We need a wall-mounted articulated robot arm for customers who load machines from a narrow aisle and have no floor to spare. It works in one vertical plane and sets the tilt of its tool. It has to carry 30 kg at a reach of 1,943 mm from shoulder axis to tool face, with the load's centre up to 150 mm in front of that face. The shoulder should swing 80° up and down from level, the elbow 220° in all, the tool 100° each way. Speeds: 120°/s at the shoulder, 150°/s at the elbow, 250°/s at the wrist. Tools bolt to an ISO 9409-1-80-6-M8 face.

The customer gives us a flat steel pad on the wall, 420 high by 180 wide. The aisle leaves 700 mm across the arm, cables included, and the whole thing should stay under 200 kg. It's indoors, with dust and some oil mist. Their cabinet has the 400 V servo amplifiers and 24 V. The load must stay up when the power goes. No motor cables looping across the joints, please, but the customer adds a 25 mm tool hose and needs a way through and places to fix it. A motor has to be changeable without taking the arm off the wall.

We build these to order, one customer at a time, about 40 a year. Some will want roughly 300 mm less reach, and I'd like to sell that from the same parts. It's an upper-middle product: people pay for something solid, but not for waste. We have the usual machine shop with mills, lathes, saws and assembly benches, and can buy from foundries, sheet-metal and welding shops, gear cutters, moulders, printers, grinders and coaters.

**Design reasoning**

**What the joints must hold**

The worst case is the arm stretched level. The payload alone, at the tool face, asks 30 × 9.81 × 1.943 = 572 N m of the shoulder. With the links I estimate 1,360 N m at the shoulder, 535 at the elbow and 31 at the wrist. Moving the load's centre out by 150 mm adds 30 × 9.81 × 0.15 = 44 N m to each: about 1,404, 579 and 75.

A counterweight would ease the shoulder, but its tail can be no longer than the gap to the wall. At 250 mm it would weigh 1,404 / (9.81 × 0.25) = 570 kg. The limit for the whole arm is 200 kg, so the drive holds the load by itself.

**Three links in a narrow aisle**

I put the shoulder axis 250 mm from the wall, the elbow 800 mm further on and the wrist 1,035 mm along the forearm, offset 127 mm. The tool face is 100 mm from the wrist axis. Stretched, that is 800 + √(1,035² + 127²) + 100 = 1,943 mm.

The upper arm hangs on one side of the bracket, and the forearm comes back into the bracket's own plane. If each link were stacked outside the last, the payload would stand further out at every joint and tilt the shoulder's bearings. Here it pulls almost through them. The price is twist in the upper arm: forearm, wrist and payload, 87 kg in all, hang about 160 mm beside its middle, which gives about 140 N m. That calls for a closed box rather than an open channel.

The forearm's offset gives its cable a way past the elbow drive. The cable port lies 130 mm from the elbow axis and opens straight into the forearm's barrel.

**Drives with a hole through them**

No cable may loop across a joint, so at shoulder and elbow the cables go through the axis. A motor in line with its reducer would block that path. I use hollow two-stage cycloidal reducers, with the motor beside the axis driving a centre gear through a spur pair.

- Shoulder: 45 × 85/27 = 142 to 1. A 14 N m motor at an assumed 80% efficiency gives 1,590 N m. The reducer is rated 1,570, against 1,404 needed.
- Elbow: 45 × 85/29 = 132 to 1. A 7.5 N m motor gives 790 N m. The reducer is rated 780, against 579 needed.

The elbow motor could sit at the shoulder and drive through the arm. That saves only 7.5 × 9.81 × 0.8 = 59 N m and costs an 800 mm transmission, so it stays at the elbow.

At the wrist, a motor on the axis would stand 153 mm out of the cheek. I lay it crosswise inside the wrist housing, with a 24-to-30-tooth belt to a size 32 strain-wave set inside the tilting body. The ratio is 1.25 × 101 = 126, rated 137 N m against 75. A crossed roller bearing on the far cheek locates the body. The ball bearing on the near cheek can slide, so the two don't fight.

All three motors have spring-applied brakes. Through the gearing they hold about 3,100, 1,300 and 240 N m.

**Castings, and a tube that sets the reach**

Milled from solid, the upper arm would start as a block of 1,050 × 290 × 189 mm, or 155 kg, and a cutter still couldn't make its closed hollow. A welded aluminium box loses its temper at the seams. At 40 a year, patterns for sand castings are reasonable, so bracket, upper arm, forearm housing, wrist housing and tilting body are A356-T6, drafted 1 to 2° on their main flanks and machined where they mate.

The upper arm's side walls are about 7 mm. At mid-length its two flanks alone have a section modulus near 125,000 mm³, so the shoulder's peak of 3,140 N m gives 25 MPa. Sand-cast A356-T6 yields at about 165 MPa and bears about 60 in fatigue, so stiffness and pouring set the wall there. The hubs, and the twist, have still to be worked out.

Thirty-three M10 screws join the arm to the shoulder's output at a mean radius of 92 mm. For friction alone to carry the peak at 0.15, each must clamp with 3,140 / (0.092 × 0.15 × 33) = 6.9 kN, and an M10 of class 12.9 gives about 40 kN. Steel plates under the heads protect the cast floor.

To sell two reaches, I could cast two forearms. Instead a 300 mm tube section stands between forearm and wrist, with the same spigot and eighteen M6 at both joints. Without it the wrist bolts straight to the forearm and the reach is 1,646 mm. The tube is carbon, 160 mm across with a 5 mm wall, bonded over turned aluminium fittings. It weighs 0.9 kg where aluminium of the same size would weigh 1.6 kg. That is a small gain, and aluminium is the fallback if cost presses.

Round pieces are turned, flat ones laser cut, and the few blocky ones milled. Gears are case hardened and ground in the bore. The wrist's shaft, hub, stub and carrier are 42CrMo4 with ground seats. Stub, hub and wrist housing are reamed together for their dowels and stay a marked set.

**Cables that twist**

The leads twist along the joint axes. Cable made for 360° a metre has 260 mm of straight run at the shoulder for 85° each way, which is 327° a metre. At the elbow it needs 126° each way. A tubular hood beside the motor brings the straight run to 370 mm, or 341° a metre. Both are close to the limit, so the leads must be laid untwisted at mid-range.

Three sockets sit in a box behind the shoulder. The tool hose stays outside. It passes the bracket through a 45 mm hole that narrows to 32.5 mm at a flat, and goes through a 51 mm collar on the forearm. The arm's cover has spare threads for its clamps, shut by set screws until they are used.

**Putting it together and changing a motor**

The bracket gets its reducer, adapter and motor first, then the upper arm, then the forearm with its own drive. Wrist and tube are built on the bench and bolted on. The cables are drawn in before the last covers close.

Each large pinion's seal track is wider than its teeth (60 against 58 mm at the shoulder, 50 against 46.5 at the elbow), so the motor comes out with its pinion and the adapter stays in place. The wrist motor comes out under the near cover, after it is unplugged under the far one. The brake leaves with the motor, so the arm must be propped first. Struts that hold 1,404 N m at the shoulder, 579 at the elbow and 75 at the wrist must come with it; where they bear has to be worked out.

**Check against the brief**

- Reach 1,943 mm: met, with nothing to spare.
- 30 kg with its centre 150 mm out: met for holding, by calculation, at all three drives; the shoulder is tightest at 1,404 of 1,570 N m. A load test follows.
- Swing: met, with 85° each way at the shoulder and 252° at the elbow, less the strokes of the dampers named below, and 120° each way at the wrist, less what the stop named below will take.
- Speed: not shown yet. 120, 150 and 250°/s take about 2,830, 3,300 and 5,260 rpm at the motors, whose torque there must be checked on their makers' curves. With full load, to be tested.
- Tool face: met, with a 100 mm rim, a 50 mm recess, and six M8 and an 8 mm dowel hole on a circle of 80 mm.
- Wall pad: met; the foot is 380 × 155 mm.
- Aisle: met for the arm with its own cables, at about 605 mm. The tool hose and the bend of the supply leads must share the 95 mm left, which is to be tested with the customer's own.
- Mass: about 175 kg estimated, under 200; to be weighed.
- 400 V and 24 V supply: met in voltage, and the brakes draw 2.3 A of the 24 V, fused at 5 A. Whether the customer's amplifiers give 9, 5 and 2.2 A, about twice that at peak, and read these encoders is still to be asked.
- Holding without power: met by the brakes while the wrist's belt is whole, missed at the wrist if it breaks. The wrist's brake sits before the belt, so a broken belt would let the tool swing. It must move to the input shaft, behind the belt, where it needs well over the load's 75 / 101 = 0.74 N m, as it must also stop a moving tool; room for it has to be found.
- Cables and hose: met. No motor cable loops across a joint, and a 25 mm hose passes the bracket (32.5 mm) and the forearm (51 mm), with threads for its clamps between them.
- Dust and oil mist: the reducers are sealed. The wrist covers' seat is only 1.4 mm wide at the rear, too narrow for a cut gasket, so all flat covers and the socket box are laid on an oil-resistant sealing compound that doesn't set. It is renewed whenever one is opened. Set screws shut the 20 unused threads in the arm cover and the two M8 threads on top of the forearm, which would let the mist in. To be tested.
- Motor change on the wall: missed. Each motor comes out alone, but the struts to prop the arm have still to be worked out.
- Shorter version: met in reach, 297 mm less from the same main parts. The forearm's lead must be ordered shorter, and access to the wrist's screws without the tube is to be tested.
- Cost: not costed.

With the shoulder at 90° the forearm's tail would pass the wall with 5 mm to spare, which 1 mm of give in the buffer would use up. So the buffers stand at 85°, where 5 + 800 × sin 5° = 75 mm are left. Squeezed flat, the 10 mm pads let the arm 3.8° further, and about 20 mm remain.

Three hazards remain. The wrist has no stop: just past 120° the tilting body strikes its housing, so it needs a padded one that leaves 100° each way free. The rubber stops end only a slow overrun: at 150°/s the payload alone carries ½ × 30 × 1.143² × 2.62² = 134 J about the elbow, far more than the small pads can take. Control limits and brakes must act first. And the wrist can reach the wall within the stops, so the control has to keep it off; the customer must say whether theirs can. Stops that end a fast overrun are missed until dampers replace the pads at both joints, sized for the whole moving mass at full speed, and leave the shoulder's 80° each way and the elbow's 220° free; the shoulder's must end their stroke before 90°. Whether they fit where the pads are, and whether what they press on bears their force, is still to be checked.

The model that follows has no dampers, no brake behind the wrist's belt, no stop at the wrist and no struts. They must be settled before it is released.

design.py (build123d, millimetres) builds the pieces and their assembly, and ends with product, the parts list, where each made piece names the folder of its shop programs. Its other words: bodies: what moves as one, the first standing still; joins: how the copies of a body hold; joints: a tree, each at 0 in the pose drawn; stops: copies that meet at the end of a range; couples: gears, screws, belts and cables; cables: drawn only; order: each copy with the way it comes from, and how far; show: about six seconds of the product at work; stands: false if it is held, hung or bolted down; mounted: what a wall, door or bench holds; yearly: how many are made in a year; spec: the ratings, loads, sizes and flows of such a product; drives: what moves each axis; tools: tool points with their payload; unit: two parts of one bought reducer or screw; tolerances: datums, sizes and fits that matter, by piece. Part 1 of 4:

FILE: design.py
"""Wall-mounted arm with three parallel pitch axes: reach 1943, payload 30 kg.

Every link is drawn in a frame of its own: its joint at the origin, x along the link, z along the
joint axes toward the side that carries the upper arm, z = 0 in the plane in which the tool moves.
"""
import functools
import math
from dataclasses import dataclass, replace

from build123d import *


# ---------------------------------------------------------------- axes

STAND_OFF = 250  # wall to shoulder axis
UPPER_ARM = 800
FOREARM = 1035
FOREARM_OFFSET = 127  # the forearm's centre line passes the elbow on its outer side
FLANGE_FACE = 100  # wrist axis to tool face
UPPER_ARM_ANGLE, FOREARM_ANGLE, TOOL_ANGLE = 50, -50, -90  # over the level
# The elbow and the forearm's tail clear the wall in every pose; the control keeps the wrist off it
SHOULDER_SWING = 85  # each way from the wall's normal to the buffers; at 90 the forearm's tail would all but touch the wall
ELBOW_FOLDS = (22, 274)  # angle between forearm and upper arm when the red pads are met
WRIST_SWING = 120  # each way from the forearm's line
PAYLOAD = 30

DRAFT = math.tan(math.radians(1.2))
CAST_FILLET = 5
LEAD = 0.5  # lead-in chamfer of pilots, seats and shaft ends
RING_LEAD = (2, 30)  # lead-in of a bore that an O-ring enters: width, degrees to its axis
GRIP = 0.01  # what the radius of a tight bearing seat lacks of its ring's; a sliding seat has as much more
UP, DOWN = (0, 0, 1), (0, 0, -1)
FORE, AFT = (1, 0, 0), (-1, 0, 0)
OVER, UNDER = (0, 1, 0), (0, -1, 0)
ON_FLOOR = (Align.CENTER, Align.CENTER, Align.MIN)
HANGING = (Align.CENTER, Align.CENTER, Align.MAX)

# ---------------------------------------------------------------- sketching


def pilot(radius):
    """The radius of a spigot that slips into a bore of this radius."""
    return radius - max(0.02, round(radius / 1400, 2))


def centring(radius):
    """The radius of a spigot that centres a gear or its bearing in a bore of this radius, H7/g6."""
    return radius - (0.01 if radius < 60 else 0.03)


def polar(radius, angle, about=(0, 0)):
    return about[0] + radius * math.cos(math.radians(angle)), about[1] + radius * math.sin(math.radians(angle))


def bolt_circle(radius, count, start=0, about=(0, 0)):
    return [polar(radius, start + 360 * k / count, about) for k in range(count)]


def both_sides(points):
    return [(p[0], side * p[1]) for p in points for side in (1, -1)]


def on(plane, points):
    """Points of a sketch in space; a number stands for the plane at that z."""
    plane = plane if isinstance(plane, Plane) else Plane.XY.offset(plane)
    return [tuple(plane.from_local_coords(p)) for p in points]


def outline(circles, inset=0.0, z=0.0):
    """The face inside a string drawn counter-clockwise round circles (x, y, r); r is negative at a hollow and 0 at a sharp corner."""
    circles = [(Vector(x, y, z), r - inset if r else 0) for x, y, r in circles]
    normals = []
    for (a, ra), (b, rb) in zip(circles, circles[1:] + circles[:1]):
        along, lean = (b - a).normalized(), max(-1, min(1, (ra - rb) / (b - a).length))
        lean = round(lean) if abs(lean) > 1 - 1e-9 else lean
        normals.append(along * lean + Vector(along.Y, -along.X) * math.sqrt(1 - lean * lean))
    edges = []
    for k, (centre, r) in enumerate(circles):
        come, leave = normals[k - 1], normals[k]
        if r:
            turn = math.degrees(math.atan2(come.cross(leave).Z, come.dot(leave))) % math.copysign(360, r)
            edges.append(Edge.make_three_point_arc(centre + come * r, centre + come.rotate(Axis.Z, turn / 2) * r, centre + leave * r))
        following, r_next = circles[(k + 1) % len(circles)]
        if (following + leave * r_next - centre - leave * r).length > 1e-4:
            edges.append(Edge.make_line(centre + leave * r, following + leave * r_next))
    return Face(Wire(edges))


def corners(points):
    """The circles that round a counter-clockwise polygon of (x, y, corner radius)."""
    circles = []
    for k, (x, y, r) in enumerate(points):
        here = Vector(x, y)
        back, ahead = ((Vector(*points[i % len(points)][:2]) - here).normalized() for i in (k - 1, k + 1))
        centre = here + (back + ahead).normalized() * r / math.sqrt((1 - back.dot(ahead)) / 2)
        circles.append((centre.X, centre.Y, math.copysign(r, ahead.cross(back).Z)))
    return circles


def mirrored(lower_half):
    """A list of circles or corners on the -y side, from left to right, completed across the x axis."""
    return [*lower_half, *[(x, -y, r) for x, y, r in lower_half[::-1] if y]]


def oblong(x0, x1, half, radius):
    return corners(mirrored([(x0, -half, radius), (x1, -half, radius)]))


def disc(radius, at=(0, 0), z=0.0):
    return Pos(*at, z) * Face(Wire.make_circle(radius))


def drafted(circles, *levels):
    """Sections for a loft: the outline at each (z, inset)."""
    return [outline(circles, inset, z) for z, inset in levels]


def broken(points):
    """A closed profile with each corner (r, z, chamfer) cut off."""
    out = []
    for k, p in enumerate(points):
        here = Vector(p[0], p[1])
        ends = [here + (Vector(*points[i % len(points)][:2]) - here).normalized() * p[2] for i in (k - 1, k + 1)] if len(p) > 2 else [here]
        out += [(v.X, v.Y) for v in ends]
    return out


def half_section(points):
    """The half section of a round piece about z, from its (r, z) corners."""
    return Face(Wire.make_polygon([(r, 0, z) for r, z in broken(points)]))


def ring_section(inner, outer, z0, z1):
    return half_section([(inner, z0), (outer, z0), (outer, z1), (inner, z1)])


def along_x(points, y=0):
    """The half section of a round shape about a line parallel to x, from its (r, x) corners."""
    return Face(Wire.make_polygon([(x, y + r, 0) for r, x in broken(points)]))


def eased(rows, count):
    """Rows at even steps of their first column, on curves through the given rows that start and end level and never overshoot."""
    steps = [b[0] - a[0] for a, b in zip(rows, rows[1:])]
    rates = [[(v - u) / h for u, v in zip(a, b)] for a, b, h in zip(rows, rows[1:], steps)]
    level = [1] + [0] * (len(rows[0]) - 1)
    slopes = [level, *([2 * p * q / (p + q) if p * q > 0 else 0 for p, q in zip(a, b)] for a, b in zip(rates, rates[1:])), level]
    out = []
    for i in range(count):
        x = rows[0][0] + sum(steps) * i / (count - 1)
        k = max(j for j in range(len(steps)) if rows[j][0] <= x)
        t, h = (x - rows[k][0]) / steps[k], steps[k]
        out.append([(1 + 2 * t) * (1 - t) ** 2 * a + t * (1 - t) ** 2 * h * p + t * t * (3 - 2 * t) * b + t * t * (t - 1) * h * q
                    for a, b, p, q in zip(rows[k], rows[k + 1], slopes[k], slopes[k + 1])])
    return out


# ---------------------------------------------------------------- holes

COARSE = {3: 0.5, 4: 0.7, 5: 0.8, 6: 1, 8: 1.25, 10: 1.5, 12: 1.75}
CLEARANCE = {3: 3.4, 4: 4.5, 5: 5.5, 6: 6.6, 8: 9, 10: 11, 12: 13.5, 16: 18.5}
COUNTERBORE = {4: 8, 5: 9.5, 6: 11, 8: 15, 10: 18, 12: 19}
DRILL_POINT = 0.3  # height of a 118 degree point over its diameter


@dataclass(frozen=True)
class Holes:
    """Like holes in one face. They start at the points, and way points out of the metal."""
    points: list
    way: tuple
    d: float
    depth: float
    through: bool = False
    thread: float = 0
    pitch: float = 0
    thread_depth: float = 0
    reamed: bool = False
    counterbore: tuple = ()
    countersink: float = 0

    def seats(self, rise=0.0):
        """Where the heads of their screws bear."""
        sunk = self.counterbore[1] if self.counterbore else 0
        return [Plane(p, z_dir=self.way).offset(rise - sunk).location for p in self.points]

    def threads(self):
        return [{"male": False, "d": self.thread, "pitch": self.pitch, "from": list(p), "to": list(Vector(p) - Vector(self.way) * self.thread_depth)}
                for p in self.points if self.thread]


def tapped(points, way, size, depth, through=False, pitch=0, drilled=0):
    pitch = pitch or COARSE[size]
    core = round(size - pitch + 0.01, 1)
    return Holes(points, way, core, drilled or (depth if through else depth + math.ceil(3 * pitch)), through, size, pitch, depth)


def clearing(points, way, size, depth, sunk=0, countersunk=False):
    return Holes(points, way, CLEARANCE[size], depth, True, counterbore=(COUNTERBORE[size], sunk) if sunk else (), countersink=2.24 * size * countersunk)


def reamed(points, way, d, depth, through=False):
    return Holes(points, way, d, depth, through, reamed=True)


SLOT_PLAY = (0.01, 0.5)  # of a dowel in its slot, to each flank and each end


def dowel_slot(d, radius, angle, z, about=(0, 0)):
    """The floor of the radial slot for a dowel that clocks a piece which its pilot centres."""
    return outline([(*polar(radius + end * SLOT_PLAY[1], angle, about), d / 2 + SLOT_PLAY[0]) for end in (-1, 1)], z=z)


class Drilling(BasePartObject):
    """Hole feature: all the holes of the given groups, with drill point, thread (plain), counterbore or countersink."""

    def __init__(self, *groups):
        tools = []
        for g in groups:
            r, wall = g.d / 2, []
            if g.counterbore:
                wall += [(g.counterbore[0] / 2, 0), (g.counterbore[0] / 2, -g.counterbore[1])]
            top = wall[-1][1] if wall else 0
            if g.countersink:
                wall += [(g.countersink / 2, 0), (r, r - g.countersink / 2)]
            elif g.thread:
                wall += [(g.thread / 2, top), (g.thread / 2, -g.thread_depth), (r, -g.thread_depth)]
            else:
                wall += [(r, top)]
            wall += [(r, -g.depth), (0, -g.depth - (0 if g.through else DRILL_POINT * g.d))]
            hole = Solid.revolve(half_section([(0, 0), *dict.fromkeys(wall)]), 360, Axis.Z)
            tools += [Plane(p, z_dir=g.way).location * hole for p in g.points]
        super().__init__(Compound(tools), mode=Mode.SUBTRACT)


def bore_section(radius, mouth, floor, lead):
    """Half section of a seat with its lead-in, from its mouth down or up to its floor."""
    inward = math.copysign(lead[0] / math.tan(math.radians(lead[1])), floor - mouth)
    return [(0, mouth), (radius + lead[0], mouth), (radius, mouth + inward), (radius, floor), (0, floor)]


class Seat(BasePartObject):
    """Bored seat along z with its lead-in chamfer."""

    def __init__(self, radius, mouth, floor, at=(0, 0), lead=(LEAD, 45)):
        super().__init__(Pos(*at) * Solid.revolve(half_section(bore_section(radius, mouth, floor, lead)), 360, Axis.Z), mode=Mode.SUBTRACT)


# ---------------------------------------------------------------- drives of shoulder and elbow


@dataclass(frozen=True)
class Servo:
    """AC servo motor with brake and multi-turn encoder; its flange face on z = 0, the shaft up."""
    flange: float
    corner: float  # radius over the flange's corners
    plate: float
    length: float
    pilot: float
    pilot_length: float
    screw: int
    screw_circle: float
    shaft: float
    shaft_length: float
    key: tuple  # width, height over the shaft
    end_screw: int
    torque: float
    brake: float
    amps: float
    kg: float

    def holes(self, about=(0, 0)):
        return bolt_circle(self.screw_circle / 2, 4, 45, about)


@dataclass(frozen=True)
class Drive:
    """Hollow two-stage cycloidal reducer, spur stage and offset motor. Heights are those of the link that holds the case; the motor lies toward -x."""
    name: str
    rated: int
    speed: int
    cycloid_ratio: int
    reducer_kg: float
    seat: float  # underside of the case flange
    flange_r: float
    flange_t: float
    case_r: float
    case_top: float
    case_end: float
    case_screw: int
    case_circle: float
    case_count: int
    face: float  # output face
    output_r: float
    output_screw: int
    output_rows: tuple  # radius and angles of the screws in each third
    drain: tuple  # radius and angle of the grease outlet in each third
    band: float  # width of a main bearing
    disc: float
    crank_r: float
    crank_d: float
    bearing: tuple  # at each end of the centre gear: bore, outside, width
    seal: tuple  # on the cable tube
    pinion_seal: tuple  # wider than the pinion's teeth, so that the motor comes out with its pinion on
    pinion_neck: float  # radius between seal track and teeth, where the hob runs out
    module: float
    pinion_teeth: int
    wheel_teeth: int
    wheel_width: float
    wheel_screw: int
    far: float  # the face that takes the motor adapter
    adapter_t: float
    motor_sink: float
    room_x: float  # centre and radius of the gear room, which pilots the adapter
    room_r: float
    adapter_screw: int
    adapter_circle: float  # radius about the gear room's centre
    adapter_angles: tuple
    adapter_outline: list
    motor: Servo
    motor_turn: float

    @property
    def motor_at(self):
        return -self.module * (self.pinion_teeth + self.wheel_teeth) / 2, 0

    @property
    def ratio(self):
        return self.cycloid_ratio * self.wheel_teeth / self.pinion_teeth

    @property
    def outside(self):
        return self.far - self.adapter_t

    @property
    def motor_face(self):
        return self.outside + self.motor_sink

    @property
    def inside(self):
        return self.far + ADAPTER_PILOT

    @property
    def wheel_top(self):
        return self.motor_face + self.motor.shaft_length

    @property
    def case_points(self):
        return bolt_circle(self.case_circle, self.case_count, 180 / self.case_count)

    @property
    def third_points(self):
        return [polar(r, a) for r, angles in self.output_rows for a in angles]

    @property
    def output_points(self):
        return [polar(r, a + third) for third in (0, 120, 240) for r, angles in self.output_rows for a in angles]

    @property
    def drain_points(self):
        return bolt_circle(self.drain[0], 3, self.drain[1])

    @property
    def gear_r(self):
        """Of the centre gear between the shoulders of its two bearings."""
        return self.bearing[0] / 2 + 2.5

    @property
    def wheel_points(self):
        return bolt_circle(self.bearing[0] / 2 + 9, 6)

    def adapter_points(self, turn=0, angles=()):
        return [polar(self.adapter_circle, a + turn, polar(self.room_x, turn)) for a in angles or self.adapter_angles]


ADAPTER_PILOT = 8
ADAPTER_DOWEL, DOWEL_ANGLE = (8, 20), (67.5,)
ADAPTER_DOWEL_DEPTH = ADAPTER_DOWEL[1] / 2 + 2
GASKET_CORD, GASKET_GROOVE = 3, (4, 2.3)  # O-ring of the static faces; width and depth of its groove
PLUG = (12, 1.5, 12, 17, 3)  # DIN 908 M12 x 1.5: thread, pitch, length, collar, its thickness
SMALL_PLUG = (8, 1, 8, 12, 3)
PLUG_RINGS = {8: (8.2, 11.5, 1), 12: (12.2, 16, 1.5)}  # DIN 7603, copper
BONDED_SEALS = {10: (10.7, 16, 1.5), 12: (12.7, 18, 1.5)}

# Cables and earth wires lie inside
SHOULDER_CABLE, ELBOW_CABLE, WRIST_CABLE, EARTH_WIRE = 13, 10, 8, 4
CLIP_SCREW, CLIP_LEGS, CLIP_LOOP, CLIP_REACH = 5, 1.6, 2.3, 8  # P-clips: thickness of both legs and of the loop; from the cable to the screw
LUG_T, LUG_END, LOCK_WASHER = 1, (13.7, 0, 2.8), (5.3, 10, 0.6)

# The motors, reducers and spur stages lie behind the links
SHOULDER = Drive(
    name="Shoulder", rated=1570, speed=120, cycloid_ratio=45, reducer_kg=33,
    seat=-10, flange_r=147, flange_t=24, case_r=122, case_top=48, case_end=-40, case_screw=12, case_circle=134.5, case_count=24,
    face=70, output_r=112, output_screw=10, output_rows=((97, (-45, -30, -15, 0, 15, 30, 45)), (83, (-23, -7.5, 7.5, 23))), drain=(83, -38),
    band=15, disc=11, crank_r=62, crank_d=22, bearing=(60, 78, 10), seal=(45, 62, 8), pinion_seal=(60, 80, 8), pinion_neck=22.5,
    module=2, pinion_teeth=27, wheel_teeth=85, wheel_width=22, wheel_screw=6,
    far=-120, adapter_t=40, motor_sink=16, room_x=-27, room_r=118, adapter_screw=10, adapter_circle=134, adapter_angles=(45, 90, 135, 225, 270, 315),
    adapter_outline=[(-176, -80, 20), (0, 0, 148), (154, -40, -10.5), (150, -27, 1.5), (150, 27, 1.5), (154, 40, -10.5), (0, 0, 148), (-176, 80, 20)],
    motor=Servo(155, 98, 13, 235, 130, 3.5, 10, 165, 32, 58, (10, 3), 12, 14, 22, 9, 17), motor_turn=0)
ELBOW = Drive(
    name="Elbow", rated=780, speed=150, cycloid_ratio=45, reducer_kg=13,
    seat=66, flange_r=111, flange_t=18, case_r=88, case_top=88, case_end=24, case_screw=8, case_circle=101, case_count=16,
    face=106, output_r=76, output_screw=8, output_rows=((61, (-33, -16.5, 0, 16.5, 33)), (43, (-22, 22))), drain=(45, 0),
    band=11, disc=8, crank_r=46, crank_d=14, bearing=(50, 65, 7), seal=(35, 52, 7), pinion_seal=(50, 72, 8), pinion_neck=19,
    module=1.5, pinion_teeth=29, wheel_teeth=85, wheel_width=18, wheel_screw=5,
    far=-84, adapter_t=28, motor_sink=8, room_x=-22, room_r=92, adapter_screw=8, adapter_circle=106, adapter_angles=(45, 90, 128, 232, 270, 315),
    adapter_outline=[(-130, -45, 20), (-22, 0, 119), (130, 0, 28), (-22, 0, 119), (-130, 45, 20)],
    motor=Servo(116, 74, 10, 180, 95, 3, 8, 130, 24, 50, (8, 3), 10, 7.5, 10, 5, 7.5), motor_turn=76)
DRIVES = (SHOULDER, ELBOW)


def adapter_seat_holes(d):
    """In the link, under the motor adapter."""
    return (tapped(on(d.far, d.adapter_points(d.motor_turn)), DOWN, d.adapter_screw, 2 * d.adapter_screw + 2),
            reamed(on(d.far, d.adapter_points(d.motor_turn, DOWEL_ANGLE)), DOWN, ADAPTER_DOWEL[0], ADAPTER_DOWEL_DEPTH))


# ---------------------------------------------------------------- wall bracket

BRACKET_NEAR, BRACKET_PARTING = 35, -60
BOSS_R = 150
FOOT_T, FOOT_HALF, FOOT_CHAMFER = 35, 190, 12
FOOT_FRONT = FOOT_T - STAND_OFF
WAIST_HALF, WAIST_FAR_HALF = 100, 122  # the far half is wider
SCOOP_R, BLEND_R = 45, 90
BRACKET_EDGE = 3  # round the near face
GUSSET, GUSSET_T = mirrored([(FOOT_FRONT - 3, 6 - FOOT_HALF, 5.5), (0, 0, BOSS_R - 1)]), 20
CASE_CLEARANCE_R = 155
BRACKET_STEP = -54  # where the reducer's seat meets the gear room
HOSE_HOLE = (-222, 22.5, -232, -15)  # centre, radius, its flat, where the flat starts
HOSE_MOUTH = 1.5
BRACKET_SPOT = ((-200, 84), 6, 1.5)  # centre, radius, depth
TYPE_PLATE, TYPE_PLATE_AT = (46, 60, 0.5), (-177, -62)
BRACKET_POCKET = corners([(-207, 38, 10), (-160, 38, 10), (-145, 88, 10), (-207, 88, 10)])  # lightens the far side
BRACKET_POCKET_FLOOR = 5
WALL_PLANE = Plane((-STAND_OFF, 0, 0), x_dir=OVER, z_dir=FORE)
WALL_BOLTS = [(side * 166, z) for side in (1, -1) for z in (10, -28, -97)]  # M16
WALL_DOWELS = [(-70, 18), (70, 18)]
SPOT_FACE = (32, 3)  # takes a washer ISO 7089 M16
ZERO_PLANE = Plane((146, 0, -65), x_dir=OVER, z_dir=FORE)
ZERO_PAD = (45, 104, 5)
ZERO_SCREWS = [(0, 38), (0, -38)]
ZERO_DOWELS, DOWEL = [(0, 27), (0, -27)], (4, 12)  # the bracket is reamed through the pad
BRACKET_EARTHS = [(-228, 112), (-228, -112)]  # bare terminals for the shoulder's bridge and the machine's earth wire

BRACKET_HOLES = {
    "case": tapped(on(SHOULDER.seat, SHOULDER.case_points), UP, SHOULDER.case_screw, 25),
    "adapter": adapter_seat_holes(SHOULDER)[0],
    "adapter dowel": adapter_seat_holes(SHOULDER)[1],
    "earth": tapped(on(SHOULDER.far, BRACKET_EARTHS), DOWN, CLIP_SCREW, 12),
    "wall": clearing(on(WALL_PLANE, WALL_BOLTS), AFT, 16, FOOT_T),
    "wall dowels": reamed(on(WALL_PLANE, WALL_DOWELS), AFT, 12, 16),
    "zero pad": tapped(on(ZERO_PLANE, ZERO_SCREWS), FORE, 5, 10),
    "zero pad dowels": reamed(on(ZERO_PLANE, ZERO_DOWELS), FORE, DOWEL[0], 8),
}


def bracket_outline(waist, scoop):
    blend_y = waist + BLEND_R
    blend_x = -math.sqrt((BOSS_R + BLEND_R) ** 2 - blend_y**2)
    return mirrored([(1 - STAND_OFF, 6 - FOOT_HALF, 6), (FOOT_FRONT - 6, 6 - FOOT_HALF, 6), (FOOT_FRONT + scoop, -waist - scoop, -scoop),
                     (blend_x, -blend_y, -BLEND_R), (0, 0, BOSS_R)])


def bracket_blank(stock=0):
    """The outside as it leaves the sand, with stock on its far side."""
    with BuildPart() as blank:
        for waist, scoop, z in ((WAIST_HALF, SCOOP_R, BRACKET_NEAR), (WAIST_FAR_HALF, 15, SHOULDER.far - stock)):
            loft(drafted(bracket_outline(waist, scoop), (BRACKET_PARTING, 0), (z, DRAFT * abs(z - BRACKET_PARTING))), ruled=True)
        fillet(blank.edges().group_by(Axis.Z)[-1], BRACKET_EDGE)
        loft(drafted(GUSSET, (BRACKET_PARTING - GUSSET_T / 2, 1), (BRACKET_PARTING, 0), (BRACKET_PARTING + GUSSET_T / 2, 1)), ruled=True)
        with BuildSketch(WALL_PLANE):
            with Locations(*[(side * (FOOT_HALF + 10), z) for side in (1, -1) for z in (BRACKET_NEAR + 10, SHOULDER.far - 10)]):
                RegularPolygon(FOOT_CHAMFER + 22, 4)
        extrude(amount=FOOT_T + 5, both=True, mode=Mode.SUBTRACT)
    return blank.part


def bracket_pocket(side, prints=3):
    with BuildPart() as pocket:
        shape = [(x, side * y, r) for x, y, r in BRACKET_POCKET[::side]]
        loft(drafted(shape, (SHOULDER.far - prints, 1 + DRAFT * prints), (SHOULDER.far, 1), (BRACKET_PARTING, 0), (BRACKET_POCKET_FLOOR, 2)), ruled=True)
    return pocket.part


def hose_hole(top=BRACKET_NEAR, bottom=SHOULDER.far):
    x, r, flat, start = HOSE_HOLE
    with BuildPart() as hole:
        extrude(disc(r, (x, 0), bottom), top - bottom)
        with Locations((flat, 0, start)):
            Box(r, 2 * r, start - bottom, align=(Align.MAX, Align.CENTER, Align.MAX), mode=Mode.SUBTRACT)
    return hole.part


@functools.cache
def make_wall_bracket():
    d = SHOULDER
    with BuildPart() as bracket:
        add(bracket_blank())
        split(bisect_by=WALL_PLANE)
        revolve(ring_section(0, CASE_CLEARANCE_R, d.seat, BRACKET_NEAR), Axis.Z, mode=Mode.SUBTRACT)
        Seat(d.case_r, d.seat, BRACKET_STEP, lead=RING_LEAD)
        Seat(d.room_r, d.far, BRACKET_STEP, at=(d.room_x, 0))
        add([hose_hole(), bracket_pocket(1), bracket_pocket(-1)], mode=Mode.SUBTRACT)
        Seat(HOSE_HOLE[1], BRACKET_NEAR, HOSE_HOLE[3], at=(HOSE_HOLE[0], 0), lead=(HOSE_MOUTH, 45))
        with Locations((*BRACKET_SPOT[0], BRACKET_NEAR)):
            Cylinder(*BRACKET_SPOT[1:], align=HANGING, mode=Mode.SUBTRACT)
        with BuildSketch(WALL_PLANE.offset(FOOT_T - SPOT_FACE[1])):
            with Locations(*WALL_BOLTS):
                Circle(SPOT_FACE[0] / 2)
        extrude(amount=2 * SPOT_FACE[1], mode=Mode.SUBTRACT)
        with BuildSketch(ZERO_PLANE):
            Rectangle(ZERO_PAD[0] + 0.4, 2 * ZERO_PAD[1])
        extrude(amount=ZERO_PAD[2], mode=Mode.SUBTRACT)
        Drilling(*BRACKET_HOLES.values())
    return bracket.part


# Zeroing: at each joint a setting gauge sits on one link, and its pin enters a reamed hole of the other at one angle only.
#   Shoulder: from the zeroing pad into the arm's lug, with the upper arm level. Elbow: from the stop's top into the arm's tip.
#   Wrist: from the far cheek into the tilting body, with the flange in line with the forearm.
ZERO_PAD_HOLES = {
    "screws": clearing(on(ZERO_PAD[2], ZERO_SCREWS), UP, 5, ZERO_PAD[2], countersunk=True),
    "gauge": replace(reamed(on(ZERO_PAD[2], [(0, 10)]), UP, 10, ZERO_PAD[2], through=True), counterbore=(22, 1.5)),
    "dowels": reamed(on(ZERO_PAD[2], ZERO_DOWELS), UP, DOWEL[0], ZERO_PAD[2], through=True),
}
ZERO_PAD_OUTLINE = oblong(-ZERO_PAD[0] / 2, ZERO_PAD[0] / 2, ZERO_PAD[1] / 2, 2)


def plate(circles, thickness, holes):
    """A flat piece on z = 0."""
    with BuildPart() as flat:
        extrude(outline(circles), thickness)
        Drilling(*holes.values())
    return flat.part


def make_zeroing_pad():
    return plate(ZERO_PAD_OUTLINE, ZERO_PAD[2], ZERO_PAD_HOLES)


def make_type_plate():
    with BuildPart() as label:
        extrude(outline(oblong(-TYPE_PLATE[0] / 2, TYPE_PLATE[0] / 2, TYPE_PLATE[1] / 2, 1)), TYPE_PLATE[2])
    return label.part


# The shoulder's stops lie behind the arm's boss, each under three case screws; moved by steps of 15 degrees they narrow the range
BLOCK_ANGLE, BLOCK_HALF, BLOCK_R, BLOCK_T = 127.5, 28, (SHOULDER.case_r + 0.5, BOSS_R), 44
BLOCK_FOOT = (23, 14)  # half angle and height of the foot, which stands between the heads of the next case screws
BLOCK_SEAT = SHOULDER.seat + SHOULDER.flange_t
BUFFER, BUFFER_FROM = (23, 28, 10), 126  # length, width, thickness; from the axis
BLOCK_SCREWS = [polar(SHOULDER.case_circle, k * 360 / SHOULDER.case_count) for k in (-1, 0, 1)]
BLOCK_HOLES = {"screws": clearing(on(BLOCK_T, BLOCK_SCREWS), UP, SHOULDER.case_screw, BLOCK_T, sunk=19)}


def block_outline(corner=1):
    def beside_end(radius):
        return *polar(radius, math.degrees(math.asin(corner / radius)) - BLOCK_HALF), corner
    return [(0, 0, -BLOCK_R[0]), *mirrored([beside_end(BLOCK_R[0] + corner), beside_end(BLOCK_R[1] - corner), (0, 0, BLOCK_R[1])])]


def make_stop_block():
    """Its ends reach over the heads of the next case screws."""
    with BuildPart() as block:
        add(plate(block_outline(), BLOCK_T, BLOCK_HOLES))
        for side, align in ((1, Align.MIN), (-1, Align.MAX)):
            with Locations(Rot(0, 0, side * BLOCK_FOOT[0])):
                Box(2 * BOSS_R, BOSS_R, BLOCK_FOOT[1], align=(Align.MIN, align, Align.MIN), mode=Mode.SUBTRACT)
    return block.part


def buffer_plane(side):
    """The end of a stop block that faces the arm's lug; x runs away from the axis."""
    along = side * (BLOCK_ANGLE - BLOCK_HALF)
    return Plane((*polar(BUFFER_FROM, along), BLOCK_SEAT + BLOCK_T - BUFFER[1] / 2), x_dir=(*polar(1, along), 0), z_dir=(*polar(1, along - 90 * side), 0))


def make_stop_buffer():
    with BuildPart() as pad:
        Box(*BUFFER, align=(Align.MIN, Align.CENTER, Align.MIN))
    return pad.part


# ---------------------------------------------------------------- upper arm

ARM_BACK, ARM_PARTING, ARM_WALL = 100, 102, 7
ARM_HALF = (145, 107)  # widest, at shoulder and elbow
ARM_TIP = UPPER_ARM + 105  # zeroing flat
ARM_BOSS = (62, 138)  # back face of the shoulder boss and its radius there
ARM_ROWS = [
    # x, half widths of: trough, rim, foot of the chamfer; heights of: trough, rim, foot of the chamfer, flank
    (0, 106, 126, 141, 196, 207, 182, 180),
    (100, 97, 112, 133, 206, 217, 184, 181),
    (200, 82, 98, 119, 211, 219, 185, 182),
    (300, 70, 87, 108, 211, 219, 185, 182),
    (400, 64, 80, 101, 211, 219, 185, 182),
    (500, 61, 77, 97, 211, 219, 185, 181),
    (600, 62, 77, 97, 211, 219, 184, 180),
    (680, 65, 80, 101, 210, 215, 182, 179),
    (740, 68, 84, 103, 189, 205, 176, 173),
    (800, 69, 87, 103, 177, 190, 167, 165),
]
COVER_SEAT, COVER_T = 209, 5
COVER_HALF, COVER_WAIST_R = (84, 61), 2750  # half widths at its ends; radius of its hollow sides
COVER_ENDS = ((124, 137), (700, 695))  # x of each end at its lobes and in its middle
COVER_LOBE = 19
COVER_SCREWS = both_sides([(149, 60), (324, 45), (499, 40), (675, 40)])
COVER_BOND_SCREWS = [(199, 36), (624, 36)]  # in bare countersinks, they earth the anodised cover
COVER_CLAMP_THREADS = both_sides([(x, 22.5) for x in (149, 169, 189, 284, 534, 635, 655, 675)])  # for the tool hose's clamps
COVER_INSERTS, INSERT = both_sides([(179, 40), (644, 40)]), (6, 11)  # flush steel nuts for the hose's brackets: thread, outside
ARM_WINDOWS, ARM_WINDOW = ((205, 375), (445, 615)), (28, 24)  # x from and to; half width, corner radius
ARM_ROOF = 24  # most of the wall under the cover
DUCT_D, LINER = 20, (17, 70)  # cable ducts cored through two spokes of each hub; bore and length of their liners
DRAIN_WAY = 13  # over each grease outlet
FLANK_PADS = (640, 660, 705, 725), 14, 132  # the wall behind the elbow's stop pads: x of its ramps, thickness, height
LUG_X, LUG_Z, LUG_FLANK = (125, 151), (30, ARM_BOSS[0] - 1), BLOCK_ANGLE - BLOCK_HALF - SHOULDER_SWING  # meets the shoulder's buffers
LUG = corners(mirrored([(x, (BUFFER[2] - x * math.sin(math.radians(LUG_FLANK))) / math.cos(math.radians(LUG_FLANK)), 1) for x in LUG_X]))
LUG_STOCK = 2
ARM_CLIPS, ARM_CLIP_Y, ARM_EARTHS = (290, 530), 21, (230, 590)  # x of the bosses under the windows
ARM_STUDS, ARM_STUD_R, ARM_STUD_TOP = [*both_sides([(x, ARM_CLIP_Y) for x in ARM_CLIPS]), *[(x, 0) for x in ARM_EARTHS]], 7, 119


@dataclass(frozen=True)
class Hub:
    """A cup of the upper arm, with its ring, spokes and screw plates."""
    drive: Drive
    x: float
    turn: float  # of the first screw plate
    back: float
    floor: float
    plate_t: float
    cup_r: tuple  # at the floor, and 100 above it
    ring_r: float
    ring_top: float
    spoke: tuple  # half width at the floor, height at the cup's wall, what it narrows by
    bore_r: float
    cap: tuple  # sealing cap: diameter, width
    duct: float  # height

    @property
    def place(self):
        return Pos(self.x, 0, 0) * Rot(0, 0, self.turn)

    def duct_plane(self, side):
        """At the mouth of a duct, z along it."""
        return Plane(self.place * Rot(0, 0, 60 * side) * Pos(self.bore_r, 0, self.duct) * Rot(0, 90, 0))

    @property
    def cap_seat(self):
        return self.ring_top - 3 - self.cap[1]


SHOULDER_HUB = Hub(SHOULDER, 0, 0, ARM_BOSS[0], 100, 4, (109, 113), 71, 142, (14, 192, 8), 52, (110, 10), 116)
ELBOW_HUB = Hub(ELBOW, UPPER_ARM, 180, ARM_BACK, 122, 3, (71.5, 75.5), 33, 146, (12, 168, 5), 22.5, (50, 7), 120)
HUBS = (SHOULDER_HUB, ELBOW_HUB)
PLATE_SINK, PAD_STOCK = 8, 3  # of the screw plates in the cast floor; on the pad for the cover


def third(inner, outer, spoke, corner):
    """The room between two spokes that lie 60 degrees each side of x."""
    def beside_spoke(radius):
        return polar(radius, math.degrees(math.asin((spoke + corner) / radius)) - 60)
    return [(0, 0, -inner), *mirrored([(*beside_spoke(inner + corner), corner), (*beside_spoke(outer - corner), corner), (0, 0, outer)])]


def screw_plate_outline(hub):
    return third(hub.ring_r + 1.5, hub.cup_r[0] - 1.5, hub.spoke[0] + 1.5, 10.5)


def arm_half_width(x):
    return ARM_HALF[0] + (ARM_HALF[1] - ARM_HALF[0]) * x / UPPER_ARM


def arm_profile(x, trough, rim, foot, z_trough, z_rim, z_foot, z_flank):
    wide = arm_half_width(x)
    return [(wide - 2, ARM_BACK), (wide, ARM_PARTING), (wide - DRAFT * (z_flank - ARM_PARTING), z_flank),
            (foot, z_foot), (rim, z_rim), (trough, z_rim), (trough - 4, z_trough)]


def arm_room_profile(x, trough, rim, foot, z_trough, z_rim, z_foot, z_flank):
    wide = arm_half_width(x) - ARM_WALL
    return [(wide - 5, ARM_BACK + ARM_WALL), (wide, ARM_BACK + ARM_WALL + 5), (wide - 1, z_flank - ARM_WALL - 2),
            (foot - ARM_WALL - 2, z_foot - ARM_WALL - 1), (rim - 4, z_rim - 26)]


def across(x, half):
    return Face(Wire.make_polygon([(x, y, z) for y, z in half] + [(x, -y, z) for y, z in half[::-1]]))


@functools.cache
def arm_body():
    """The faceted beam with its two round ends, the pad for its cover, and the lug with its stock."""
    rows, (back, boss_r) = eased(ARM_ROWS, 21), ARM_BOSS
    with BuildPart() as body:
        loft([across(row[0], arm_profile(*row)) for row in rows])
        for row, side in ((rows[0], 1), (rows[-1], -1)):
            half = arm_profile(*row)
            end = Face(Wire.make_polygon([(row[0], side * y, z) for y, z in [(0, half[0][1]), *half, (0, half[-1][1])]]))
            revolve(end, Axis((row[0], 0, 0), UP), 180)
        revolve(half_section([(0, back), (boss_r, back), (ARM_HALF[0] - 3, ARM_PARTING), (0, ARM_PARTING)]), Axis.Z)
        loft([Pos(0, 0, COVER_SEAT + rise) * cover_outline(gap) for rise, gap in ((-10, 0.9), (PAD_STOCK, 0.5))], ruled=True)
        loft(drafted(LUG, (LUG_Z[0] - LUG_STOCK, -LUG_STOCK), (ARM_PARTING, -2 * LUG_STOCK)), ruled=True)
    return body.part


def cup(hub, floor):
    """What is taken out of a boss, round its ring and spokes."""
    top = hub.floor + 130
    r_floor, r_top = hub.cup_r[0], hub.cup_r[0] + 1.3 * (hub.cup_r[1] - hub.cup_r[0])
    with BuildPart() as room:
        for turn in (0, 120, 240):
            sections = [Rot(0, 0, turn) * outline(third(hub.ring_r - lean, r_top + 1, hub.spoke[0] - lean, 9 + lean), z=z)
                        for z, lean in ((floor, 0), (hub.spoke[1] + 10, hub.spoke[2]))]
            loft(sections, ruled=True)
        revolve(half_section([(0, hub.ring_top), (hub.ring_r + 1, hub.ring_top), (r_floor + 5, hub.spoke[1]), (r_top + 5, top), (0, top)]), Axis.Z)
        revolve(half_section([(0, hub.floor), (r_floor, hub.floor), (r_top, top), (0, top)]), Axis.Z, mode=Mode.INTERSECT)
    return hub.place * room.part


@functools.cache
def arm_room():
    """The hollow of the beam, with its windows and the ducts to both hubs."""
    with BuildPart() as room:
        loft([across(row[0], arm_room_profile(*row)) for row in eased(ARM_ROWS, 21)[1:-1]])
        for hub in HUBS:
            with Locations((hub.x, 0, ARM_BACK)):
                Cone(hub.cup_r[0] + ARM_WALL, hub.cup_r[1] + ARM_WALL, 100, align=ON_FLOOR, mode=Mode.SUBTRACT)
            with Locations(*[hub.duct_plane(side).offset(-8) for side in (1, -1)]):
                Cylinder(DUCT_D / 2, hub.cup_r[1] - hub.bore_r + 32, align=ON_FLOOR)
        ramps, thick, top = FLANK_PADS
        pad = [(x, arm_half_width(x) - wall) for x, wall in zip((*ramps, ramps[-1], ramps[0]), (ARM_WALL - 1, thick, thick, ARM_WALL - 1, 0, 0))]
        for side in (1, -1):
            extrude(Face(Wire.make_polygon([(x, side * y, ARM_BACK) for x, y in pad])), top - ARM_BACK, dir=UP, mode=Mode.SUBTRACT)
        with Locations(*on(ARM_BACK, ARM_STUDS)):
            Cone(ARM_STUD_R + 1, ARM_STUD_R, ARM_STUD_TOP - ARM_BACK, align=ON_FLOOR, mode=Mode.SUBTRACT)
        for ends in ARM_WINDOWS:
            extrude(outline(oblong(*ends, *ARM_WINDOW), z=COVER_SEAT - 40), 40 + PAD_STOCK)
    return room.part


def cover_outline(gap=0.0):
    """Waisted, with a lobe at each corner and hollow ends."""
    (x0, x0_mid), (x1, x1_mid) = COVER_ENDS
    lobes = [(x0 + COVER_LOBE, COVER_LOBE - COVER_HALF[0]), (x1 - COVER_LOBE, COVER_LOBE - COVER_HALF[1])]
    hollows = []
    for (x, y), mid, way in zip(lobes, (x0_mid, x1_mid), (-1, 1)):
        reach = way * (mid - x)
        r = (y * y + reach * reach - COVER_LOBE**2) / (2 * (COVER_LOBE - reach))
        hollows.append((mid + way * r, 0, -r))
    (xa, ya), (xb, yb) = lobes
    chord, far = math.dist(*lobes), COVER_WAIST_R + COVER_LOBE
    sag = math.sqrt(far**2 - chord**2 / 4) / chord
    waist = ((xa + xb) / 2 + (yb - ya) * sag, (ya + yb) / 2 - (xb - xa) * sag, -COVER_WAIST_R)
    return outline(mirrored([hollows[0], (xa, ya, COVER_LOBE), waist, (xb, yb, COVER_LOBE), hollows[1]]), -gap)


def on_output(hub, points):
    return [tuple((hub.place * Pos(p)).position) for p in on(hub.drive.face, points)]


ARM_HOLES = {
    **{hub.drive.name: clearing(on_output(hub, hub.drive.output_points), DOWN, hub.drive.output_screw, hub.floor - hub.drive.face) for hub in HUBS},
    **{f"{hub.drive.name} outlets": Holes(on_output(hub, hub.drive.drain_points), DOWN, DRAIN_WAY, hub.floor - hub.drive.face, True) for hub in HUBS},
    "cover": tapped(on(COVER_SEAT, COVER_SCREWS), UP, 6, ARM_ROOF, through=True),
    "bond": tapped(on(COVER_SEAT, COVER_BOND_SCREWS), UP, 5, ARM_ROOF, through=True),
    "studs": tapped(on(ARM_STUD_TOP, ARM_STUDS), UP, CLIP_SCREW, 10),
    "shoulder gauge": reamed([(LUG_X[1], 0, 45)], FORE, 10, 12),
    "elbow gauge": reamed([(ARM_TIP, y, 135) for y in (-12, 12)], FORE, 5, 10),
}


@functools.cache
def make_upper_arm():
    with BuildPart() as arm:
        add(arm_body())
        add(arm_room(), mode=Mode.SUBTRACT)
        for hub in HUBS:
            add(cup(hub, hub.floor + PLATE_SINK), mode=Mode.SUBTRACT)
            for turn in (0, 120, 240):
                extrude(hub.place * Rot(0, 0, turn) * outline(screw_plate_outline(hub), -0.5, hub.floor), PLATE_SINK + 1, mode=Mode.SUBTRACT)
            Seat(hub.drive.output_r, hub.back, hub.drive.face, at=(hub.x, 0))
            Seat(hub.cap[0] / 2, hub.ring_top, hub.cap_seat, at=(hub.x, 0))
            with Locations((hub.x, 0, hub.back)):
                Cylinder(hub.bore_r, hub.ring_top - hub.back, align=ON_FLOOR, mode=Mode.SUBTRACT)
        extrude(Pos(0, 0, COVER_SEAT) * cover_outline(1), 15, mode=Mode.SUBTRACT)
        extrude(outline(LUG, -5, LUG_Z[1]) - outline(LUG, 0, LUG_Z[1]), LUG_Z[1] - LUG_Z[0], dir=DOWN, mode=Mode.SUBTRACT)
        split(bisect_by=Plane.XY.offset(LUG_Z[0]))
        split(bisect_by=Plane.YZ.offset(ARM_TIP), keep=Keep.BOTTOM)
        Drilling(*ARM_HOLES.values())
    return arm.part


COVER_HOLES = {
    "screws": clearing(on(COVER_T, COVER_SCREWS), UP, 6, COVER_T, countersunk=True),
    "bond": clearing(on(COVER_T, COVER_BOND_SCREWS), UP, 5, COVER_T, countersunk=True),
    "clamps": tapped(on(COVER_T, COVER_CLAMP_THREADS), UP, 6, COVER_T, through=True),
    "inserts": reamed(on(COVER_T, COVER_INSERTS), UP, INSERT[1], COVER_T, through=True),
}


def make_arm_cover():
    with BuildPart() as cover:
        extrude(cover_outline(), COVER_T)
        Drilling(*COVER_HOLES.values())
    return cover.part


INSERT_THREAD = tapped([(0, 0, 0)], UP, INSERT[0], COVER_T, through=True)


def make_cover_insert():
    """Bought; drawn over its knurl."""
    return sleeve(INSERT[0] / 2, INSERT[1] / 2 + 0.03, -COVER_T, 0)


def screw_plate_holes(hub):
    return {"screws": clearing(on(hub.plate_t, hub.drive.third_points), UP, hub.drive.output_screw, hub.plate_t),
            "outlet": Holes(on(hub.plate_t, hub.drive.drain_points[:1]), UP, DRAIN_WAY, hub.plate_t, True)}


def make_shoulder_screw_plate():
    return plate(screw_plate_outline(SHOULDER_HUB), SHOULDER_HUB.plate_t, screw_plate_holes(SHOULDER_HUB))


def make_elbow_screw_plate():
    return plate(screw_plate_outline(ELBOW_HUB), ELBOW_HUB.plate_t, screw_plate_holes(ELBOW_HUB))


# ---------------------------------------------------------------- forearm housing

BARREL_R, BARREL_WALL = 82, 7
FOREARM_REAR, FOREARM_FRONT = -142, 505
REAR_CHAMFER, FRONT_TAPER = 15, 28
TUBE_R, TUBE_PILOT_R, TUBE_PILOT = 80, 60, 5
TUBE_SCREWS = bolt_circle(73, 18, 90)  # the inner ring's heads face the tube, and take a ball-end key held at 20 degrees
TUBE_DOWEL_AT = [polar(73, 0)]  # clocks each screwed joint of the tube
CHEEK, FAR_CHEEK, CHEEK_WALL = 78, -50, 15
DRUM_R, BELLY_ANGLE, BELLY_WALL = 134, 25, 13
ELBOW_RING_R, ELBOW_RING_SEAT = 116, 60
FOREARM_STEP = 18  # where the reducer's seat meets the gear room
CABLE_PORT = (130, 15)  # from the elbow axis toward the barrel; radius
ADAPTER_PAD = [(0, 0, DRUM_R - 1.5), (CABLE_PORT[0], 0, 30)]  # on the far cheek
FOREARM_EARTH = (119, 26)  # radius and angle of the bare terminal beside the adapter
COLLAR_AT, COLLAR_BORE_R, COLLAR_SEAT = (225, 72), 25.5, CHEEK - 1
COLLAR_SCREWS = [(-35.5, 56), (35.5, 56)]
TOP_PADS, TOP_PAD = (-93, 206), (28, 84, 86)  # x; width, length, height over the centre line
RECESSES = [corners([(130, 52, 12), (124, -78, 14), (272, 0, 14)]), corners([(262, 96, 12), (246, 14, 14), (420, 96, 13)])]
RECESS_DEPTH = 7
STOP_TOP, STOP_PAD = 124, (40, 22, 8)  # length, width, thickness of a pad
STOP_PAD_FROM = (97, 94)  # along the upper arm's flank, from the elbow axis
STOP_OUTLINE = corners([(124, 76.5, 3), (182, 56.5, 4), (167, 104, 60), (131, 140, 4)])
STOP_GAUGE_HOLES = [(147, 108), (163, 83)]
PURGE_PLUGS = [(-125, 82), (-125, 61)]
REAR_PLANE = Plane((FOREARM_REAR, 0, 0), x_dir=OVER, z_dir=FORE)
FRONT_PLANE = Plane((FOREARM_FRONT, FOREARM_OFFSET, 0), x_dir=OVER, z_dir=FORE)
REAR_PLATE, REAR_PLATE_AT, REAR_PORT_R = (92, 10), (13, 22), 24  # closes a spare port
REAR_PLATE_SCREWS = [(y, z) for y in (-34, 0, 34) for z in (-34, 0, 34) if y or z]
REAR_CAP, REAR_BORE_R = (60, 2), 42
REAR_CAP_SCREWS = bolt_circle(53, 6, 30)
BELLY_PLANE = Plane((*polar(DRUM_R - 3.5, BELLY_ANGLE - 90), 11), x_dir=(*polar(1, BELLY_ANGLE), 0), z_dir=(*polar(1, BELLY_ANGLE - 90), 0))
BELLY_COVER, BELLY_COVER_T = oblong(210, 376, 42, 8), 3
BELLY_WINDOW = oblong(232, 354, 26, 20)
BELLY_SCREWS = both_sides([(219, 33), (367, 33)])

FOREARM_HOLES = {
    "case": tapped(on(ELBOW_RING_SEAT, ELBOW.case_points), UP, ELBOW.case_screw, 19),
    "adapter": adapter_seat_holes(ELBOW)[0],
    "adapter dowel": adapter_seat_holes(ELBOW)[1],
    "collar": tapped(on(COLLAR_SEAT, [(COLLAR_AT[0] + x, COLLAR_AT[1] + y) for x, y in COLLAR_SCREWS]), UP, 6, CHEEK_WALL, through=True),
    "gauge": reamed(on(STOP_TOP, STOP_GAUGE_HOLES), UP, 6, 12),
    "earth": tapped(on(ELBOW.far, [polar(*FOREARM_EARTH)]), DOWN, CLIP_SCREW, 12),
    "purge": replace(tapped(on(CHEEK, PURGE_PLUGS), UP, PLUG[0], 21, pitch=PLUG[1]), counterbore=(19, 4)),
    "tube": tapped(on(FRONT_PLANE, TUBE_SCREWS), FORE, 6, 12),
    "tube dowel": reamed(on(FRONT_PLANE, TUBE_DOWEL_AT), FORE, DOWEL[0], 8),
    "rear plate": tapped(on(REAR_PLANE, [(REAR_PLATE_AT[0] + y, REAR_PLATE_AT[1] + z) for y, z in REAR_PLATE_SCREWS]), AFT, 5, 8),
    "rear cap": tapped(on(REAR_PLANE, [(FOREARM_OFFSET + y, z) for y, z in REAR_CAP_SCREWS]), AFT, 4, 13, through=True),
    "belly": tapped(on(BELLY_PLANE, BELLY_SCREWS), tuple(BELLY_PLANE.z_dir), 5, BELLY_WALL - 2, through=True),
    "pad middle": tapped([(x, FOREARM_OFFSET + TOP_PAD[2], 0) for x in TOP_PADS], OVER, 8, 12, through=True),
    "pad ends": tapped([(x, FOREARM_OFFSET + TOP_PAD[2], z) for x in TOP_PADS for z in (-30, 30)], OVER, 6, 9),
}


def web_outline(inset, front, rear):
    """The forearm below its centre line: round about the elbow, with the belly rising to the front."""
    r = DRUM_R - inset
    nose = 40
    nose_y = (math.sin(math.radians(BELLY_ANGLE)) * (front - nose) - r + nose) / math.cos(math.radians(BELLY_ANGLE))
    top = max(FOREARM_OFFSET, nose_y + 4)
    return [(rear, top, 0), (rear + 20, -30, 20), (0, 0, r), (front - nose, nose_y, nose), (front, top, 0)]


def stop_plane(k):
    """The face that carries a red pad, parallel to the upper arm's flank as it arrives; x runs away from the elbow."""
    flare = math.degrees(math.atan2(ARM_HALF[0] - ARM_HALF[1], UPPER_ARM))
    along, side = ((flare - ELBOW_FOLDS[0], 1), (-ELBOW_FOLDS[1] - flare, -1))[k]
    origin = polar(STOP_PAD_FROM[k], along, polar(ARM_HALF[1] + STOP_PAD[2] - 0.2, along + 90 * side))
    return Plane((*origin, STOP_TOP - STOP_PAD[1] / 2), x_dir=(*polar(1, along), 0), z_dir=(*polar(1, along - 90 * side), 0))


def forearm_blank(stock=0):
    """The outside as it leaves the sand, with stock on its pads."""
    rear, front = FOREARM_REAR, FOREARM_FRONT
    with BuildPart() as blank:
        barrel = [(0, rear), (BARREL_R - REAR_CHAMFER, rear), (BARREL_R, FOREARM_REAR + REAR_CHAMFER),
                  (BARREL_R, FOREARM_FRONT - FRONT_TAPER), (TUBE_R + 1, front), (0, front)]
        revolve(along_x(barrel, FOREARM_OFFSET), Axis((0, FOREARM_OFFSET, 0), FORE))
        split(bisect_by=Plane.XY.offset(CHEEK), keep=Keep.BOTTOM)
        levels = [(FAR_CHEEK, 12, 464, rear + 11), (FAR_CHEEK + 14, 1, 474, rear - 0.2), (0, 0, 494, rear - 1.2), (CHEEK - 10, 1.5, 492, rear + 0.3), (CHEEK, 10, 470, rear + 14)]
        loft([outline(web_outline(inset, x1, x0), z=z) for z, inset, x1, x0 in levels], ruled=True)
        fillet([e for e in blank.edges(Select.NEW) if e.center().X > 0 and e.center().Y < 100], CAST_FILLET)
        pad = drafted(ADAPTER_PAD, (ELBOW.far - stock, 1), (FAR_CHEEK + 16, 0))
        loft([Rot(0, 0, ELBOW.motor_turn) * face for face in pad], ruled=True)
        loft(drafted(STOP_OUTLINE, (CHEEK - 1, -1.2), (STOP_TOP + stock, 0)), ruled=True)
        fillet(blank.edges(Select.NEW), CAST_FILLET)
        for x in TOP_PADS:
            with BuildSketch(Plane((x, FOREARM_OFFSET + TOP_PAD[2] + stock, 0), x_dir=UP, z_dir=UNDER)):
                SlotOverall(TOP_PAD[1], TOP_PAD[0] - 2)
            extrude(amount=22 + stock, taper=-4)
            fillet(blank.edges(Select.NEW), CAST_FILLET)
        for recess in RECESSES:
            loft(drafted(recess, (CHEEK - RECESS_DEPTH, 10), (CHEEK + 1, -1)), ruled=True, mode=Mode.SUBTRACT)
            fillet(blank.edges(Select.LAST).filter_by(Plane.XY), CAST_FILLET)
        split(bisect_by=REAR_PLANE)
    return blank.part

@functools.cache
def forearm_room(prints=0):
    """The hollow, with its openings at both ends, in the belly and at the spare port."""
    rear, front = FOREARM_REAR - prints, FOREARM_FRONT + prints
    inner = BARREL_R - BARREL_WALL
    with BuildPart() as room:
        barrel = [(0, rear - 1), (REAR_BORE_R, rear - 1), (REAR_BORE_R, FOREARM_REAR + 13), (inner - 15, FOREARM_REAR + 13), (inner, FOREARM_REAR + 28),
                  (inner, FOREARM_FRONT - 42), (TUBE_PILOT_R - 4, FOREARM_FRONT - 22), (TUBE_PILOT_R - 4, front + 1), (0, front + 1)]
        revolve(along_x(barrel, FOREARM_OFFSET), Axis((0, FOREARM_OFFSET, 0), FORE))
        extrude(outline(web_outline(BELLY_WALL, 449, FOREARM_REAR + 14), z=FAR_CHEEK + 8), CHEEK - FAR_CHEEK - 8)
        split(bisect_by=Plane.XY.offset(CHEEK - CHEEK_WALL), keep=Keep.BOTTOM)
        revolve(ring_section(0, ELBOW_RING_R + 10, FOREARM_STEP - 4, CHEEK), Axis.Z, mode=Mode.SUBTRACT)
        with Locations((*polar(ELBOW.room_x, ELBOW.motor_turn), 0)):
            Cylinder(ELBOW.room_r + 8, 2 * CHEEK, mode=Mode.SUBTRACT)
        with Locations((*COLLAR_AT, 0)):
            Cylinder(COLLAR_BORE_R + BARREL_WALL, 2 * BARREL_R, mode=Mode.SUBTRACT)
        with Locations((-30, -55, 0)):
            Box(250, DRUM_R, 2 * CHEEK, align=(Align.CENTER, Align.MAX, Align.CENTER), mode=Mode.SUBTRACT)
        with Locations(*on(ELBOW.far, ELBOW.adapter_points(ELBOW.motor_turn, (45, 67.5, 315)))):
            Cylinder(14, FAR_CHEEK + 11 - ELBOW.far, align=ON_FLOOR, mode=Mode.SUBTRACT)
        extrude(BELLY_PLANE.offset(-BELLY_WALL - 5) * outline(BELLY_WINDOW), BELLY_WALL + 10 + prints)
        extrude(REAR_PLANE.offset(-prints - 2) * disc(REAR_PORT_R, REAR_PLATE_AT), prints + 22)
    return room.part


@functools.cache
def make_forearm_housing():
    d = ELBOW
    with BuildPart() as housing:
        add(forearm_blank())
        add(forearm_room(), mode=Mode.SUBTRACT)
        Seat(ELBOW_RING_R + 0.3, CHEEK, ELBOW_RING_SEAT)
        Seat(d.case_r, ELBOW_RING_SEAT, FOREARM_STEP, lead=RING_LEAD)
        Seat(d.room_r, d.far, FOREARM_STEP, at=polar(d.room_x, d.motor_turn))
        with Locations((*polar(CABLE_PORT[0], d.motor_turn), d.far)):
            Cylinder(CABLE_PORT[1], 20, align=ON_FLOOR, mode=Mode.SUBTRACT)
        with Locations((*COLLAR_AT, 0)):
            Cylinder(COLLAR_BORE_R, 2 * BARREL_R, mode=Mode.SUBTRACT)
        extrude(Pos(*COLLAR_AT, COLLAR_SEAT) * collar_outline(0.5), COLLAR_T, mode=Mode.SUBTRACT)
        with Locations(FRONT_PLANE):
            Seat(TUBE_PILOT_R, 0, -TUBE_PILOT - 1)
        extrude(BELLY_PLANE * outline(BELLY_COVER, -0.5), 5, mode=Mode.SUBTRACT)
        for k in (0, 1):
            with Locations(stop_plane(k) * Pos(STOP_PAD[0] / 2, 0)):
                Box(STOP_PAD[0] + 40, STOP_PAD[1], 10, align=ON_FLOOR, mode=Mode.SUBTRACT)
        Drilling(*FOREARM_HOLES.values())
    return housing.part


def make_stop_pad():
    with BuildPart() as pad:
        Box(*STOP_PAD, align=(Align.MIN, Align.CENTER, Align.MIN))
    return pad.part


COLLAR_FOOT_T, COLLAR_T, COLLAR_STEP = 10, 20, 40
COLLAR_WHOLE = corners([(-40, -12, 5), (0, -38, 28), (36, -9, 3), (46, -7, 6), (46, 6, 6), (35, 9, 3), (28, 40, 3), (45, 47, 8), (45, 65, 9),
                        (-45, 65, 9), (-45, 47, 8), (-31, 40, 3), (-40, 14, 5)])
COLLAR_NUT_POCKETS, COLLAR_NUT = [(-15, 57), (15, 57)], (10, 5)  # across flats, depth
COLLAR_HOLES = {"screws": clearing(on(COLLAR_FOOT_T, COLLAR_SCREWS), UP, 6, COLLAR_FOOT_T, sunk=2)}


def collar_outline(gap=0.0):
    return outline(COLLAR_WHOLE, -gap)


def nut_pocket(x, y):
    return corners([(*p, 1.6) for p in bolt_circle(COLLAR_NUT[0] / math.sqrt(3), 6, 0, (x, y))])


def make_hose_collar():
    with BuildPart() as collar:
        extrude(collar_outline(), COLLAR_T)
        with Locations((0, COLLAR_STEP, COLLAR_FOOT_T)):
            Box(120, 60, COLLAR_T, align=(Align.CENTER, Align.MIN, Align.MIN), mode=Mode.SUBTRACT)
        Seat(COLLAR_BORE_R, COLLAR_T, 0)
        for at in COLLAR_NUT_POCKETS:
            extrude(outline(nut_pocket(*at), z=COLLAR_FOOT_T - COLLAR_NUT[1]), COLLAR_NUT[1], mode=Mode.SUBTRACT)
        Drilling(*COLLAR_HOLES.values())
    return collar.part


REAR_PLATE_OUTLINE = oblong(-REAR_PLATE[0] / 2, REAR_PLATE[0] / 2, REAR_PLATE[0] / 2, 6)
REAR_PLATE_HOLES = {"screws": clearing(on(REAR_PLATE[1], REAR_PLATE_SCREWS), UP, 5, REAR_PLATE[1])}
REAR_CAP_HOLES = {"screws": clearing(on(REAR_CAP[1], REAR_CAP_SCREWS), UP, 4, REAR_CAP[1])}
BELLY_COVER_HOLES = {"screws": clearing(on(BELLY_COVER_T, BELLY_SCREWS), UP, 5, BELLY_COVER_T)}


def make_rear_plate():
    return plate(REAR_PLATE_OUTLINE, REAR_PLATE[1], REAR_PLATE_HOLES)


def make_rear_cap():
    with BuildPart() as cap:
        Cylinder(*REAR_CAP, align=ON_FLOOR)
        Drilling(*REAR_CAP_HOLES.values())
    return cap.part


def make_belly_cover():
    return plate(BELLY_COVER, BELLY_COVER_T, BELLY_COVER_HOLES)


# ---------------------------------------------------------------- tube (z along the forearm, from the housing's front face)

TUBE_LENGTH, TUBE_FLANGE = 300, 10
CARBON_FROM, CARBON_TO, CARBON_WALL = 42, 285, 5
GLUE_LAP, GLUE_GAP = 60, 0.1
# A dowel in each sleeve stands in a notch on the tube's far side; a jig holds both flanges by their own dowel holes while the glue cures
SLEEVE_DOWELS, NOTCH = (CARBON_FROM + 3, CARBON_TO - 3), (DOWEL[0] + 0.04, 6)
SLEEVE_R, SLEEVE_BORE_R = TUBE_R - CARBON_WALL - GLUE_GAP, 70.5
TUBE_NECK_R = 67
WRIST_NECK_R, WRIST_BORE_R = 65, 44
NECK_DOWEL_R = 53
WRIST_NECK_SCREWS, WRIST_NECK_DOWEL = bolt_circle(50.5, 8, 22.5), [polar(NECK_DOWEL_R, 0)]

# A turned piece is given by its outside and its inside, each from its lowest z up
INNER_FITTING = (
    [(pilot(TUBE_PILOT_R), -TUBE_PILOT, LEAD), (pilot(TUBE_PILOT_R), 0), (TUBE_R, 0, LEAD), (TUBE_R, TUBE_FLANGE, LEAD), (TUBE_NECK_R, TUBE_FLANGE),
     (TUBE_NECK_R, CARBON_FROM - 5.5), (TUBE_R - 3, CARBON_FROM - 1), (TUBE_R - 3, CARBON_FROM), (SLEEVE_R, CARBON_FROM), (SLEEVE_R, CARBON_FROM + GLUE_LAP, 1)],
    [(56, -TUBE_PILOT, 1), (56, CARBON_FROM - 8), (SLEEVE_BORE_R, CARBON_FROM + 8), (SLEEVE_BORE_R, CARBON_FROM + GLUE_LAP, 1)])
OUTER_FITTING = (
    [(SLEEVE_R, CARBON_TO - GLUE_LAP, 1), (SLEEVE_R, CARBON_TO), (TUBE_R, CARBON_TO), (TUBE_R, TUBE_LENGTH, LEAD)],
    [(SLEEVE_BORE_R, CARBON_TO - GLUE_LAP, 1), (SLEEVE_BORE_R, CARBON_TO - 14), (56, CARBON_TO), (56, TUBE_LENGTH - TUBE_PILOT - 1),
     (TUBE_PILOT_R, TUBE_LENGTH - TUBE_PILOT - 1), (TUBE_PILOT_R, TUBE_LENGTH, LEAD)])
WRIST_FLANGE = (
    [(pilot(TUBE_PILOT_R), -TUBE_PILOT, LEAD), (pilot(TUBE_PILOT_R), 0), (TUBE_R, 0, LEAD), (TUBE_R, TUBE_FLANGE, LEAD),
     (pilot(WRIST_BORE_R), TUBE_FLANGE), (pilot(WRIST_BORE_R), TUBE_FLANGE + 4, LEAD)],
    [(WRIST_BORE_R - 5, -TUBE_PILOT, 1), (WRIST_BORE_R - 5, TUBE_FLANGE + 4, 1)])
